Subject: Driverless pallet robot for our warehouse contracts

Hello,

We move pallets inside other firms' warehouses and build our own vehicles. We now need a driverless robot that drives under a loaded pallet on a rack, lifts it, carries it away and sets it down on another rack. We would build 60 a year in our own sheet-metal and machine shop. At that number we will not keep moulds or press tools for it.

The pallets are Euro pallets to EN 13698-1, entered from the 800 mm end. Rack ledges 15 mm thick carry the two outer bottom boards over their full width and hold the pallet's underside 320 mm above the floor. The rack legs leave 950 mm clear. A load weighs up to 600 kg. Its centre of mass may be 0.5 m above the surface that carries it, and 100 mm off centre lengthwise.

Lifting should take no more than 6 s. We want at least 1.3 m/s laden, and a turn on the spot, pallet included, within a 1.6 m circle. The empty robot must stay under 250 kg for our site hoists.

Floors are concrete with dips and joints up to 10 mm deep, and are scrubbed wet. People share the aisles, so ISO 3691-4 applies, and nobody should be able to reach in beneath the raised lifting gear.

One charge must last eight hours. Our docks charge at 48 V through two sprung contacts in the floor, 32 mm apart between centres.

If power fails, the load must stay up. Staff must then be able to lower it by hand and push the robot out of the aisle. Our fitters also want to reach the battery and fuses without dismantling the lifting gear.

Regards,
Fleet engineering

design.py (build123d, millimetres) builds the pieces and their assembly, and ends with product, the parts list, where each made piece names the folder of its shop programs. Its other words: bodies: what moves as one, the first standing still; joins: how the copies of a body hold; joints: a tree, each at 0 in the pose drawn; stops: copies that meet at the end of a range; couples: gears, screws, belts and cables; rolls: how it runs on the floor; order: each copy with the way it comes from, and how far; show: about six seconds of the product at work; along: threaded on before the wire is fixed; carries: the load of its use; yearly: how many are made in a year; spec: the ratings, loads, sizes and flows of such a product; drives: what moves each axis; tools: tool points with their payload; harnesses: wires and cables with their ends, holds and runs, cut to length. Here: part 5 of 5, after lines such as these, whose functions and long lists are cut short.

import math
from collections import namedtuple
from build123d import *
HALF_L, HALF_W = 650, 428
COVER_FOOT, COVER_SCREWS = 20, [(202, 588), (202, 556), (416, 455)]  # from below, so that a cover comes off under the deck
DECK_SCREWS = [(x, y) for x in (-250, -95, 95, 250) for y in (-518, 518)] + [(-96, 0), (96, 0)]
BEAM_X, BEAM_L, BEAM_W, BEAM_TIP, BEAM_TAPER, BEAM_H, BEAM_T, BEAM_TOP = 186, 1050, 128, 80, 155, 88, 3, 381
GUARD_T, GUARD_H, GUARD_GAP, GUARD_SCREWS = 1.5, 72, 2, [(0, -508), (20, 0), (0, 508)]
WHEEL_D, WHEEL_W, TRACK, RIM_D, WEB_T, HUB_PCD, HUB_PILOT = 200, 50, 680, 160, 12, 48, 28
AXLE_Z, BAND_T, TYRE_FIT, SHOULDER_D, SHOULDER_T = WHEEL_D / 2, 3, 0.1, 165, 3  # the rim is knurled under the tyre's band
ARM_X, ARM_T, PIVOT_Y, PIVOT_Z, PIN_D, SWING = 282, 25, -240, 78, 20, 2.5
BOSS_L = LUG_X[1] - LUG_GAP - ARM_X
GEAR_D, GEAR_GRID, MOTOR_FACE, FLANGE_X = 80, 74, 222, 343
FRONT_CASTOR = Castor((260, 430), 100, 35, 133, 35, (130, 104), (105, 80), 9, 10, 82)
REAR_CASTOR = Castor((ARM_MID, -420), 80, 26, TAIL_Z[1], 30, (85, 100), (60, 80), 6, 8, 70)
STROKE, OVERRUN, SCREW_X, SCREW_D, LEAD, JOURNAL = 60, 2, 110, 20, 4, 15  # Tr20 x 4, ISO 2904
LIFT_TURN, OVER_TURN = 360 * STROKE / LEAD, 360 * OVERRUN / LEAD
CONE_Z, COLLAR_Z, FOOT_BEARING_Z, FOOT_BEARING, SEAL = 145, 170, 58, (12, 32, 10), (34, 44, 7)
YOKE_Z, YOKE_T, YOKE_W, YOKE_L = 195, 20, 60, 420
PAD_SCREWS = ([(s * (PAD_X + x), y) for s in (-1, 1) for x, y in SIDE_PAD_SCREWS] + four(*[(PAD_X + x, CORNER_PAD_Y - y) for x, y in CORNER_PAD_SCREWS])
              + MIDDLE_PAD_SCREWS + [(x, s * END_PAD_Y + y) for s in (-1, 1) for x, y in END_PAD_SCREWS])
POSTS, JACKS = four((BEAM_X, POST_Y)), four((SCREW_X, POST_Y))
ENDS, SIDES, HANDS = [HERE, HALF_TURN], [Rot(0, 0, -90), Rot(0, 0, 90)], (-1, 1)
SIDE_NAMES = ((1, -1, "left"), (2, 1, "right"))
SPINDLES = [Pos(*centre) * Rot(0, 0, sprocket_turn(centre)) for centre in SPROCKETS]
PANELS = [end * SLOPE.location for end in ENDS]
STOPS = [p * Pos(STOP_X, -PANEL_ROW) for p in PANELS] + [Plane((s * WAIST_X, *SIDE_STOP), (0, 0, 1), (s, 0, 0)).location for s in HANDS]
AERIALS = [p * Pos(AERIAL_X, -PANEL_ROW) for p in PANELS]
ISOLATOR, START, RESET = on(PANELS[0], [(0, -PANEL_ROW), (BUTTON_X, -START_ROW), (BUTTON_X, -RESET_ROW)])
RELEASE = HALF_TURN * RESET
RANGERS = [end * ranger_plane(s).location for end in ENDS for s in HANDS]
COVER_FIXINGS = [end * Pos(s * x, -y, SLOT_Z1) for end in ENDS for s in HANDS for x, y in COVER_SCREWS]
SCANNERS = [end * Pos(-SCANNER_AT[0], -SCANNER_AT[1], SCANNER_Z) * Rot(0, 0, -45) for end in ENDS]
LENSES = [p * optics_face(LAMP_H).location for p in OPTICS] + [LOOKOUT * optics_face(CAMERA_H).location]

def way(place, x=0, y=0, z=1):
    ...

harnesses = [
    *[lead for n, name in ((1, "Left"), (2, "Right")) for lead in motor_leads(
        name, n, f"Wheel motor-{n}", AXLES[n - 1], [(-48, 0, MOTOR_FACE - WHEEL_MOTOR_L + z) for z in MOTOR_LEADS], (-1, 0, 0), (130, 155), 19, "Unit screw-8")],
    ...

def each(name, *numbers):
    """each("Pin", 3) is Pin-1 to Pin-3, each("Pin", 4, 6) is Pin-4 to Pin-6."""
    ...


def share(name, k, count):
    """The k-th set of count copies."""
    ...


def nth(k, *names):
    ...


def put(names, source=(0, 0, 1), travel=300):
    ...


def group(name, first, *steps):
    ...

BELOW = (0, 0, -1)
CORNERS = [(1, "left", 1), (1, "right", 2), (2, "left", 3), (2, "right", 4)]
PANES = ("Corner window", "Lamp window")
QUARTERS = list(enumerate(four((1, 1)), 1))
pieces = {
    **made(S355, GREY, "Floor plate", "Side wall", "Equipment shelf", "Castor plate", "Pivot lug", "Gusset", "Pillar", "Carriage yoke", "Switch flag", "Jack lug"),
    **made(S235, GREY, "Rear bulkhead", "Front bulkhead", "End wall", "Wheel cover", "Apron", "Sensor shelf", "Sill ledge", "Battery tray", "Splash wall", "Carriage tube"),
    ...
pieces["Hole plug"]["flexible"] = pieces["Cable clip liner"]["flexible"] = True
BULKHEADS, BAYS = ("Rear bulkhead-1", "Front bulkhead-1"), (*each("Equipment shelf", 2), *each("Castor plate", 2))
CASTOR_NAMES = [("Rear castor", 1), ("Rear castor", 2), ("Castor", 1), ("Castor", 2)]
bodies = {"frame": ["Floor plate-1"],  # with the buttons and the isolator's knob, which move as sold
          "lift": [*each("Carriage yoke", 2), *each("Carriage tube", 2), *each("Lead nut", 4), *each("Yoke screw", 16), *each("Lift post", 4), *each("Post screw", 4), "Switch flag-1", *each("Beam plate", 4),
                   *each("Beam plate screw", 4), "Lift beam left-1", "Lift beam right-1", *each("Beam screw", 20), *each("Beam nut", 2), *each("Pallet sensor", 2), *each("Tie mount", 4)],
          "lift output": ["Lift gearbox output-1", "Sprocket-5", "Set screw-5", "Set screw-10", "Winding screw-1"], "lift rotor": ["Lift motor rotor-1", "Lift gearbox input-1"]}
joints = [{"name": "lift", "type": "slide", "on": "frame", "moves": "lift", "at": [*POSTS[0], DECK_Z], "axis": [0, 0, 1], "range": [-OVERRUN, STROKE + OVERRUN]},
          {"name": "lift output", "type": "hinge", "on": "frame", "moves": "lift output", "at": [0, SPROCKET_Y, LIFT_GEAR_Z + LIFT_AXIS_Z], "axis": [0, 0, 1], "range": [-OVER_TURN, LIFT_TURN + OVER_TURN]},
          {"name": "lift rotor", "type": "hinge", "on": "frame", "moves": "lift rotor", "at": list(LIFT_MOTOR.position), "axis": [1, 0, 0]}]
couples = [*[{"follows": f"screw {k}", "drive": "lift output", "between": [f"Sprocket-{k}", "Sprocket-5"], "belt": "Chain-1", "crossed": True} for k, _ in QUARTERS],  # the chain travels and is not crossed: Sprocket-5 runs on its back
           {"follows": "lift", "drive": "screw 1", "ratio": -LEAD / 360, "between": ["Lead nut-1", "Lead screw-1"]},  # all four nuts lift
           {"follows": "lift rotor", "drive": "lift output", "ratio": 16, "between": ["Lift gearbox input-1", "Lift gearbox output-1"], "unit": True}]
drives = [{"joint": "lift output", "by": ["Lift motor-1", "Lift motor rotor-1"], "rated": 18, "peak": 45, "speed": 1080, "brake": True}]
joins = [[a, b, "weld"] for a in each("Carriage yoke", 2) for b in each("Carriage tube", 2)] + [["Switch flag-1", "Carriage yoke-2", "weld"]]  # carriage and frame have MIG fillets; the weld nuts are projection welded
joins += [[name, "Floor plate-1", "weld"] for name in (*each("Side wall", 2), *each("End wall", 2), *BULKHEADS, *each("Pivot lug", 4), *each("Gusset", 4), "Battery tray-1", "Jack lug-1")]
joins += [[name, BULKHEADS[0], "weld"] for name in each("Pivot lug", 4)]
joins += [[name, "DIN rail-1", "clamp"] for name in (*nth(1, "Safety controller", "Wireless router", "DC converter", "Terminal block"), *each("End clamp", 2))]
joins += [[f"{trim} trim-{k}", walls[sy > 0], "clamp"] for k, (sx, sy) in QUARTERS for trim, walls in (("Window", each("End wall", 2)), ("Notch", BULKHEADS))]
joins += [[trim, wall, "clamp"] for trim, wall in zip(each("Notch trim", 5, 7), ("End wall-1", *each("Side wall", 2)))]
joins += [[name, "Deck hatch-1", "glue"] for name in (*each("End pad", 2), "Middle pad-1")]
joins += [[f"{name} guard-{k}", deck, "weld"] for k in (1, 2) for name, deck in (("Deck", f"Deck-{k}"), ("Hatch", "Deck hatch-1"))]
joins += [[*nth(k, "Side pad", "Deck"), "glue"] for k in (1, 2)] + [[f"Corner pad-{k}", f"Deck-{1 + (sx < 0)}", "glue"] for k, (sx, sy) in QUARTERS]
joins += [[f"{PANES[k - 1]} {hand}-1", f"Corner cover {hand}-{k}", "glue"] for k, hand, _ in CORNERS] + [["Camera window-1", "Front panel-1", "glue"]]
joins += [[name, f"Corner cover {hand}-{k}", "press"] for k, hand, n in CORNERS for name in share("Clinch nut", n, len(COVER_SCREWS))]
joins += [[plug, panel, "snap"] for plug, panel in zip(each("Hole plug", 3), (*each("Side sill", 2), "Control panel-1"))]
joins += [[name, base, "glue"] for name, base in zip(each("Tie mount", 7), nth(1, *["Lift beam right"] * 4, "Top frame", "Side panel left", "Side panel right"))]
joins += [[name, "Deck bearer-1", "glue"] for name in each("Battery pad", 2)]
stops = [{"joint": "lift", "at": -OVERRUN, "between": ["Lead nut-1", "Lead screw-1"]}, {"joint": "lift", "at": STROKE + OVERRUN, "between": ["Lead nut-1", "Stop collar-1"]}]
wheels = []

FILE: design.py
# Bushes, seals and wipers are sold oversize for an H7 bore; here they have the size of their bore
for k, s, side in SIDE_NAMES:
    arm, wheel, rotor = f"{side} arm", f"{side} wheel", f"{side} rotor"
    bodies[arm] = [*nth(k, "Swing arm", "Pivot boss", "Castor saddle", "Rear castor top", "Wheel gearbox housing", "Wheel motor"),
                   *[copy for name, count in (("Pivot bush", 2), ("Rubber buffer", 2), ("Saddle screw", 2), ("Rear castor bolt", 4), ("Gearbox screw", 4), ("Motor screw", 4)) for copy in share(name, k, count)]]
    bodies[wheel] = [*nth(k, "Wheel hub", "Wheel tyre", "Tyre band", "Wheel gearbox output"), *share("Hub screw", k, 6)]
    bodies[rotor] = nth(k, "Wheel motor rotor", "Wheel gearbox input")
    joints += [{"name": arm, "type": "hinge", "on": "frame", "moves": arm, "at": [s * (ARM_X + BOSS_L / 2), PIVOT_Y, PIVOT_Z], "axis": [1, 0, 0], "range": [-SWING, SWING]},
               {"name": wheel, "type": "hinge", "on": arm, "moves": wheel, "at": [s * TRACK / 2, 0, AXLE_Z], "axis": [-1, 0, 0]},
               {"name": rotor, "type": "hinge", "on": arm, "moves": rotor, "at": [s * MOTOR_FACE, 0, AXLE_Z], "axis": [-1, 0, 0]}]
    couples.append({"follows": rotor, "drive": wheel, "ratio": 20, "between": nth(k, "Wheel gearbox input", "Wheel gearbox output"), "unit": True})
    drives.append({"joint": wheel, "by": nth(k, "Wheel motor", "Wheel motor rotor"), "rated": 45, "peak": 120, "speed": 860, "brake": True})
    stops += [{"joint": arm, "at": turn, "between": between} for turn, *between in zip((-SWING, SWING), share("Rubber buffer", k, 2), ("Floor plate-1", f"Rocker stop-{k}"))]
    wheels.append([wheel, f"Wheel tyre-{k}"])
    joins += [[*nth(k, "Tyre band", "Wheel hub"), "press"], [*nth(k, "Pivot boss", "Swing arm"), "weld"], *[[bush, f"Pivot boss-{k}", "press"] for bush in share("Pivot bush", k, 2)], *[[name, f"Side wall-{k}", "weld"] for name in (*share("Sill ledge", k, 2), f"Pivot lug-{2 * k}")],
              [*nth(k, "Apron", "End wall"), "weld"], [*nth(k, "Sensor shelf", "End wall"), "weld"], *[[name, BULKHEADS[k - 1], "weld"] for name in share("Gusset", k, 2)],
              *[[name, f"Side wall-{k}", "weld"] for name in (*BULKHEADS, *each("Apron", 2), *each("Sensor shelf", 2))]]

for k, (sx, sy) in QUARTERS:
    swivel, twin, spindle, castor, (kind, n) = f"castor {k} swivel", f"castor {k} wheel", f"screw {k}", (REAR_CASTOR, FRONT_CASTOR)[sy > 0], CASTOR_NAMES[k - 1]
    x, y = sx * castor.at[0], castor.at[1]
    bodies[swivel], bodies[twin] = [f"{kind} fork-{n}"], share(f"{kind} wheel", n, 2)  # the twin wheels turn each on its own
    bodies[spindle] = nth(k, "Lead screw", "Parallel key", "Sprocket", "Set screw", "Taper bearing cone", "Foot bearing inner ring", "Bearing nut", "Stop collar", "Collar pin") + [f"Set screw-{k + 5}"]
    joints += [{"name": swivel, "type": "hinge", "on": "frame" if sy > 0 else f"{SIDE_NAMES[n - 1][2]} arm", "moves": swivel, "at": [x, y, castor.height - 20], "axis": [0, 0, 1]},
               {"name": twin, "type": "hinge", "on": swivel, "moves": twin, "at": [x, y - castor.trail, castor.d / 2], "axis": [-1, 0, 0]},
               {"name": spindle, "type": "hinge", "on": "frame", "moves": spindle, "at": [*JACKS[k - 1], CONE_Z], "axis": [0, 0, 1]}]
    wheels.append([twin, *bodies[twin]])
    joins += [[*nth(k, a, b), "press"] for a, b in (("Taper bearing cup", "Bearing pedestal"), ("Foot bearing outer ring", "Bearing pedestal"), ("Shaft seal", "Bearing pedestal"), ("Taper bearing cone", "Lead screw"),
                                                    ("Collar pin", "Lead screw"), ("Collar pin", "Stop collar"), ("Guide bush", "Guide housing"), ("Wiper", "Guide housing"))]
    joins += [[f"Guide bush-{k + 4}", f"Guide housing-{k}", "press"], [f"Lift post-{k}", f"Carriage yoke-{1 + (sy > 0)}", "press"], [*nth(k, "Weld nut", "Panel bracket"), "weld"],
              *[[BAYS[k - 1], name, "weld"] for name in (f"Pillar-{k}", f"Side wall-{1 + (sx > 0)}", BULKHEADS[sy > 0], f"End wall-{1 + (sy > 0)}")],
              *[[f"Splash wall-{k}", name, "weld"] for name in ("Floor plate-1", BAYS[k - 1], BULKHEADS[sy > 0], f"End wall-{1 + (sy > 0)}")]]

# Frame: plugged together by its tabs and welded, then its pedestal seats, top holes and pivot holes are cut in one set-up.
# The screws of frame, running gear and lift go in with medium thread lock
order = [{"put": ["Floor plate-1"]}, put("Battery tray-1"), put("Jack lug-1"), put(list(BULKHEADS)), put(each("Pivot lug", 4)), put(each("Gusset", 4)), *[put(f"Side wall-{k}", (s, 0, 0)) for k, s, _ in SIDE_NAMES]]
for k, s, _ in SIDE_NAMES:
    order += [put(list(BAYS[2 * k - 2:2 * k]), (0, s, 0)), put(share("Splash wall", k, 2)), put(share("Pillar", k, 2)), put(f"End wall-{k}", (0, s, 0)), put(f"Apron-{k}", (0, s, 0)), put(f"Sensor shelf-{k}", (0, s, 0)), put(share("Sill ledge", k, 2), (s, 0, 0))]
order += [put([*nth(k, "Castor top", "Castor fork"), *share("Castor wheel", k, 2)], BELOW) for k in (1, 2)]
order += [put(each("Castor bolt", 8), BELOW, 40), put("Grommet-1", (0, 1, 0), 40), {"put": ["Notch trim-5"], "path": [[15, 0, 0], [0, -150, 0]]}]
for k, s, _ in SIDE_NAMES:
    order.append({"put": [f"Notch trim-{k + 5}"], "path": [[0, 0, -15], [s * 100, 0, 0]]})
for k, (sx, sy) in QUARTERS:
    order += [{"put": [f"Window trim-{k}"], "path": [[0, 0, 15], [0, sy * 150, 0]]}, {"put": [f"Notch trim-{k}"], "path": [[sx * 15, 0, 0], [0, 0, 100]]}]
order += [put(["Charging block-1", *each("Charging contact", 2)]), put(each("Charging block screw", 4)), put("Charge fuse-1"), put(each("Unit screw", 21, 22))]
# Drives and suspension
for k, s, side in SIDE_NAMES:
    outside, inside = (s, 0, 0), (-s, 0, 0)
    order += [group(f"{side} wheel", f"Wheel hub-{k}", put(nth(k, "Wheel tyre", "Tyre band"), inside)),
              group(f"{side} drive", f"Swing arm-{k}", put(f"Pivot boss-{k}", outside), put(f"Pivot bush-{2 * k - 1}", inside), put(f"Pivot bush-{2 * k}", outside), put(f"Rubber buffer-{2 * k - 1}", BELOW), put(f"Rubber buffer-{2 * k}"),
                    put(nth(k, "Wheel gearbox housing", "Wheel gearbox output", "Wheel gearbox input"), inside), put(share("Gearbox screw", k, 4), outside),
                    put(nth(k, "Wheel motor", "Wheel motor rotor"), inside), put(share("Motor screw", k, 4), inside)),
              {"put": [f"@{side} drive"], "path": [[0, 88, 0], [0, 0, 300]]}, put(f"Pivot pin-{k}", outside, 150), put(f"Keeper plate-{k}", (0, 1, 0), 40), put(share("Keeper screw", k, 2), outside),
              put(f"Rocker stop-{k}"), put(share("Rocker stop screw", k, 2), BELOW, 40),
              group(f"{side} castor", f"Castor saddle-{k}", put([*nth(k, "Rear castor top", "Rear castor fork"), *share("Rear castor wheel", k, 2)], BELOW), put(share("Rear castor bolt", k, 4), BELOW, 16.5)),
              {"put": [f"@{side} castor"], "path": [[0, -10, 0], [-s * 60, 0, 0], [0, 0, -200]]}, put(share("Saddle screw", k, 2), BELOW, 150),
              put(f"Wheel arch-{k}"), put(share("Arch screw", k, 2)),
              put(f"@{side} wheel", outside), put(share("Hub screw", k, 6), outside), put(f"Wheel cover-{k}", outside), put(share("Wheel cover screw", k, 4), outside)]
order += [put(each("Servo drive", 3)), put(each("Unit screw", 12))]
# Lift; screws, nuts and taper bearings are greased, and the chain is oiled. Cup and seal are pressed into the empty pedestal, and the cone onto the screw;
# the cone then passes through the seal. Each bearing nut is run up until the play is gone
for k, _ in QUARTERS:
    order += [group(f"pedestal {k}", f"Bearing pedestal-{k}", put(f"Taper bearing cup-{k}"), put(f"Shaft seal-{k}")),
              group(f"screw {k}", f"Lead screw-{k}", put(f"Parallel key-{k}", way(SPINDLES[k - 1], 1, 0, 0)), put(f"Sprocket-{k}", BELOW), put(f"Set screw-{k}", way(SPINDLES[k - 1], 1, 0, 0)), put(f"Set screw-{k + 5}", way(SPINDLES[k - 1], 0, -1, 0)),
                    put(f"Taper bearing cone-{k}", BELOW), put(f"@pedestal {k}", BELOW), put(nth(k, "Foot bearing inner ring", "Foot bearing outer ring"), BELOW), put(f"Bearing nut-{k}", BELOW)),
              put(f"@screw {k}")]
order += [put(each("Pedestal screw", 16)),
          group("lift drive", nth(1, "Lift gearbox housing", "Lift gearbox output", "Lift gearbox input"), put("Tension plate-1", BELOW), put(each("Gearbox foot screw", 4), BELOW),
                put(nth(1, "Lift motor", "Lift motor rotor"), (-1, 0, 0)), put(share("Motor screw", 3, 4), (-1, 0, 0)), put("Sprocket-5"), put("Set screw-5", way(SPINDLES[4], 1, 0, 0)), put("Set screw-10", way(SPINDLES[4], 0, -1, 0)), put("Winding screw-1")),
          put("@lift drive"), put(each("Tension plate washer", 4)), put(each("Tension plate screw", 4)),
          group("jack", "Jack screw-1", put("Jack nut-1", (0, -1, 0))), put("@jack", (0, 1, 0), 40), {"put": ["Chain-1"], "in_place": "opened"},
          group("carriage", "Carriage yoke-1", put(each("Carriage tube", 2)), put("Carriage yoke-2"), put("Switch flag-1", BELOW), put(each("Lift post", 4)), put(each("Post screw", 4), BELOW)),
          *[group(f"end switch {k}", f"Inductive sensor-{k}", put(f"Sensor nut-{k + 2}", (0, 1, 0))) for k in (1, 2)],
          put("@end switch 1", (0, 1, 0), 40), put("@end switch 2", (0, 1, 0), 40), put(each("Sensor nut", 2), (0, -1, 0), 22),
          # Levelling: with the chain tight and the carriage on gauge blocks, each nut is turned up until its flange bears, and is then bolted through the yoke's slots
          *[{**put(f"Lead nut-{k}", travel=100), "lead": LEAD, "at": [*JACKS[k - 1], YOKE_Z]} for k, _ in QUARTERS],
          put(each("Stop collar", 4)), *[put(f"Collar pin-{k}", way(SPINDLES[k - 1], -sx, 0, 0), 60) for k, (sx, sy) in QUARTERS], put("@carriage"), put(each("Yoke screw", 16))]
# Skirts, lights and sensors
order += [put(f"Corner skirt {hand}-{k}", way(ENDS[k - 1], 1 if hand == "right" else -1, -0.3, 0)) for k, hand, _ in CORNERS]
for k, s, _ in SIDE_NAMES:
    order += [put(f"End sill-{k}", (0, s, 0)), put(f"Side sill-{k}", (s, 0, 0)), put(f"Hole plug-{k}", (s, 0, 0))]
order.append(put(each("Skirt screw", 30)))
for k, s, _ in SIDE_NAMES:
    order += [put(f"End light strip-{k}", (0, s, 0)), put(share("Strip screw", k, 2), (0, s, 0)), put(f"Side light strip-{k}", (s, 0, 0)), put(share("Strip screw", k + 2, 2), (s, 0, 0)), put(share("Panel standoff", k, 2), (s, 0, 0)),
              group(f"scanner {k}", nth(k, "Safety scanner body", "Safety scanner window"), put(f"Scanner bracket-{k}"), put(share("Scanner screw", k, 3))),
              put(f"@scanner {k}", way(SCANNERS[k - 1], 0, -1, 0)), put(share("Scanner bracket screw", k, 2), way(SCANNERS[k - 1], 0, -1, 0))]
for k, (name, bracket) in enumerate(zip((*each("Depth camera", 2), *each("Blue spot lamp", 2), "Depth camera-3"), (*each("Optics bracket", 4), "Camera bracket-1")), 1):
    order += [group(f"optics {k}", bracket, put(name, way(LENSES[k - 1])), put(share("Optics screw", k, 2), way(LENSES[k - 1], z=-1))), put(f"@optics {k}")]
for k, _ in QUARTERS:
    order += [group(f"stay {k}", f"Panel bracket-{k}", put(f"Weld nut-{k}", way(PANELS[(k - 1) // 2], z=-1), 40)), put(f"@stay {k}")]
order += [put(each("Panel bracket screw", 8)), put(each("Shelf screw", 10)), *[put(nth(k, "Cable clip band", "Cable clip liner")) for k in (1, 2)], put(each("Cable clip screw", 2))]
# Supply and controls
order += [put(nth(1, "Main fuse", "Contactor", "Computer")), put(each("Unit screw", 13, 20)),
          put(each("Board standoff", 16)), put([*each("IO board", 2), "Power board-1"]), put(each("Board screw", 12)),
          group("controls", "Electronics plate-1", put("DIN rail-1"), put(each("Rail screw", 2)),
                *[put(name, (1, 0, 0)) for name in (*nth(1, "End clamp", "Wireless router", "Safety controller", "Terminal block", "DC converter"), "End clamp-2")],  # each also clips on and off from above
                put("Brake supply-1"), put(each("Brake supply screw", 2))),
          put("@controls"), put(each("Plate screw", 4))]


def through_panel(place, front, *behind):
    return [put(front, way(place), 80), *[put(name, way(place, z=-1), 60) for name in behind]]


def stop_button(k):
    return [put(f"Yellow disc-{k}", way(STOPS[k - 1])), *through_panel(STOPS[k - 1], nth(k, "Emergency stop body", "Emergency stop head"), *nth(k, "Fixing nut", "Emergency stop contacts"))]


# Covers
for k, hand, n in CORNERS:
    end, s = ENDS[k - 1], HANDS[hand == "right"]
    order += [group(f"corner {n}", f"Corner cover {hand}-{k}", put(share("Clinch nut", n, len(COVER_SCREWS)), travel=20), put(f"{PANES[k - 1]} {hand}-1", way(end, 0, 1, 0)),
                    *through_panel(RANGERS[n - 1], f"Range sensor-{n}", f"Sensor nut-{n + 4}")),
              {"put": [f"@corner {n}"], "path": [way(end, s * COVER_FOOT, -10, 0), way(end, 0, -80, 0), way(end, s * 100, -200, 0)]}]
order += [put(each("Cover screw", len(COVER_FIXINGS)), BELOW, 150),
          group("control panel", "Control panel-1", put("Hole plug-3", (0, -1, 0)), *stop_button(1), *through_panel(AERIALS[0], "Antenna-1", "Panel nut-1"), *through_panel(START, "Start button-1", "Panel nut-3"),
                *through_panel(RESET, nth(1, "Reset button bezel", "Reset button cap"), "Fixing nut-5", "Reset button contacts-1"),
                *through_panel(ISOLATOR, nth(1, "Isolator body", "Isolator ring", "Isolator knob")), *through_panel(ISOLATOR, each("Isolator screw", 4), each("Isolator nut", 4))),
          group("front panel", "Front panel-1", put("Camera window-1", (0, -1, 0)), *stop_button(2), *through_panel(AERIALS[1], "Antenna-2", "Panel nut-2"),
                *through_panel(RELEASE, "Release switch lock-1", "Fixing nut-6", "Release switch contacts-1"))]
for k, s, side in SIDE_NAMES:
    order += [put(("@control panel", "@front panel")[k - 1], (0, s, 0)), put(share("Panel washer", k, 2), way(PANELS[k - 1])), put(share("Panel screw", k, 2), way(PANELS[k - 1])),
              group(f"{side} panel", f"Side panel {side}-1", *stop_button(k + 2), put(f"Tie mount-{k + 5}", (-s, 0, 0))), put(f"@{side} panel", (s, 0, 0)), put(share("Side panel screw", k, 2), (s, 0, 0))]
# Top frame and beams
order += [group("top frame", "Top frame-1", put(each("Feed-through", 2)), put(each("Sensor nut", 9, 10), BELOW), put("Tie mount-5", BELOW)),
          put("@top frame"), put(each("Top frame screw", 12)), put(each("Deck cap", 4)), put(each("Cap screw", 4))]
for k, _ in QUARTERS:
    order += [group(f"guide {k}", f"Guide housing-{k}", put(f"Guide bush-{k}"), put(f"Guide bush-{k + 4}"), put(f"Wiper-{k}")), put(f"@guide {k}")]
order += [put(each("Guide washer", 16)), put(each("Guide screw", 16)), put(each("Beam plate", 4)), put(each("Beam plate screw", 4)),
          put(each("Beam guard", 2)), put(each("Guard screw", 2 * len(GUARD_SCREWS))),
          group("left beam", "Lift beam left-1", put(each("Beam screw", 19, 20)), put(each("Beam nut", 2), BELOW)),
          group("right beam", "Lift beam right-1", put(each("Pallet sensor", 2), BELOW), put(each("Beam screw", 17, 18)), put(each("Tie mount", 4), BELOW)), put("@left beam"), put("@right beam"), put(each("Beam screw", 16))]
# Battery, deck and hatch go in last, and come out for service with the beams left on
order += [put("Battery-1"), group("bearer", "Deck bearer-1", put(each("Battery pad", 2), BELOW)), put("@bearer"),
          *[step for k in (1, 2) for step in (group(f"deck {k}", f"Deck-{k}", put(f"Deck guard-{k}")), put(f"@deck {k}"))],
          group("hatch", "Deck hatch-1", put(each("Hatch guard", 2))), put("@hatch"),
          put([*each("Side pad", 2), *each("Corner pad", 4), *each("End pad", 2), "Middle pad-1"]), put(each("Deck screw", len(DECK_SCREWS + PAD_SCREWS))), put(each("Spine cap", 2)), put(each("Spine screw", 2))]

product = {
    "name": "Warehouse autonomous mobile robot with two lift beams",
    "yearly": 60,
    "pieces": pieces, "bodies": bodies, "joins": joins, "joints": joints, "couples": couples, "stops": stops, "drives": drives,
    "rolls": {"along": [0, 1, 0], "wheels": wheels},
    "tools": [{"on": f"Lift beam {side}-1", "at": [s * BEAM_X, 0, BEAM_TOP], "payload_kg": 300} for k, s, side in SIDE_NAMES],
    "carries": [{"on": ["Lift beam left-1", "Lift beam right-1"], "newtons": 5900}],
    "harnesses": harnesses,
    "order": order,
    "show": [{"move": {"roll": 500}, "seconds": 1.5}, {"move": {"lift output": LIFT_TURN}, "seconds": 2}, {"light": True, "seconds": 0.5}, {"move": {"roll": 0}, "seconds": 1.5}, {"move": {"lift output": 0}, "seconds": 2}],
    "spec": {"size": [2 * HALF_W, 2 * HALF_L, BEAM_TOP], "grams": 200000,
             "volts": 48, "watts": 220, "run_hours": 8},
}
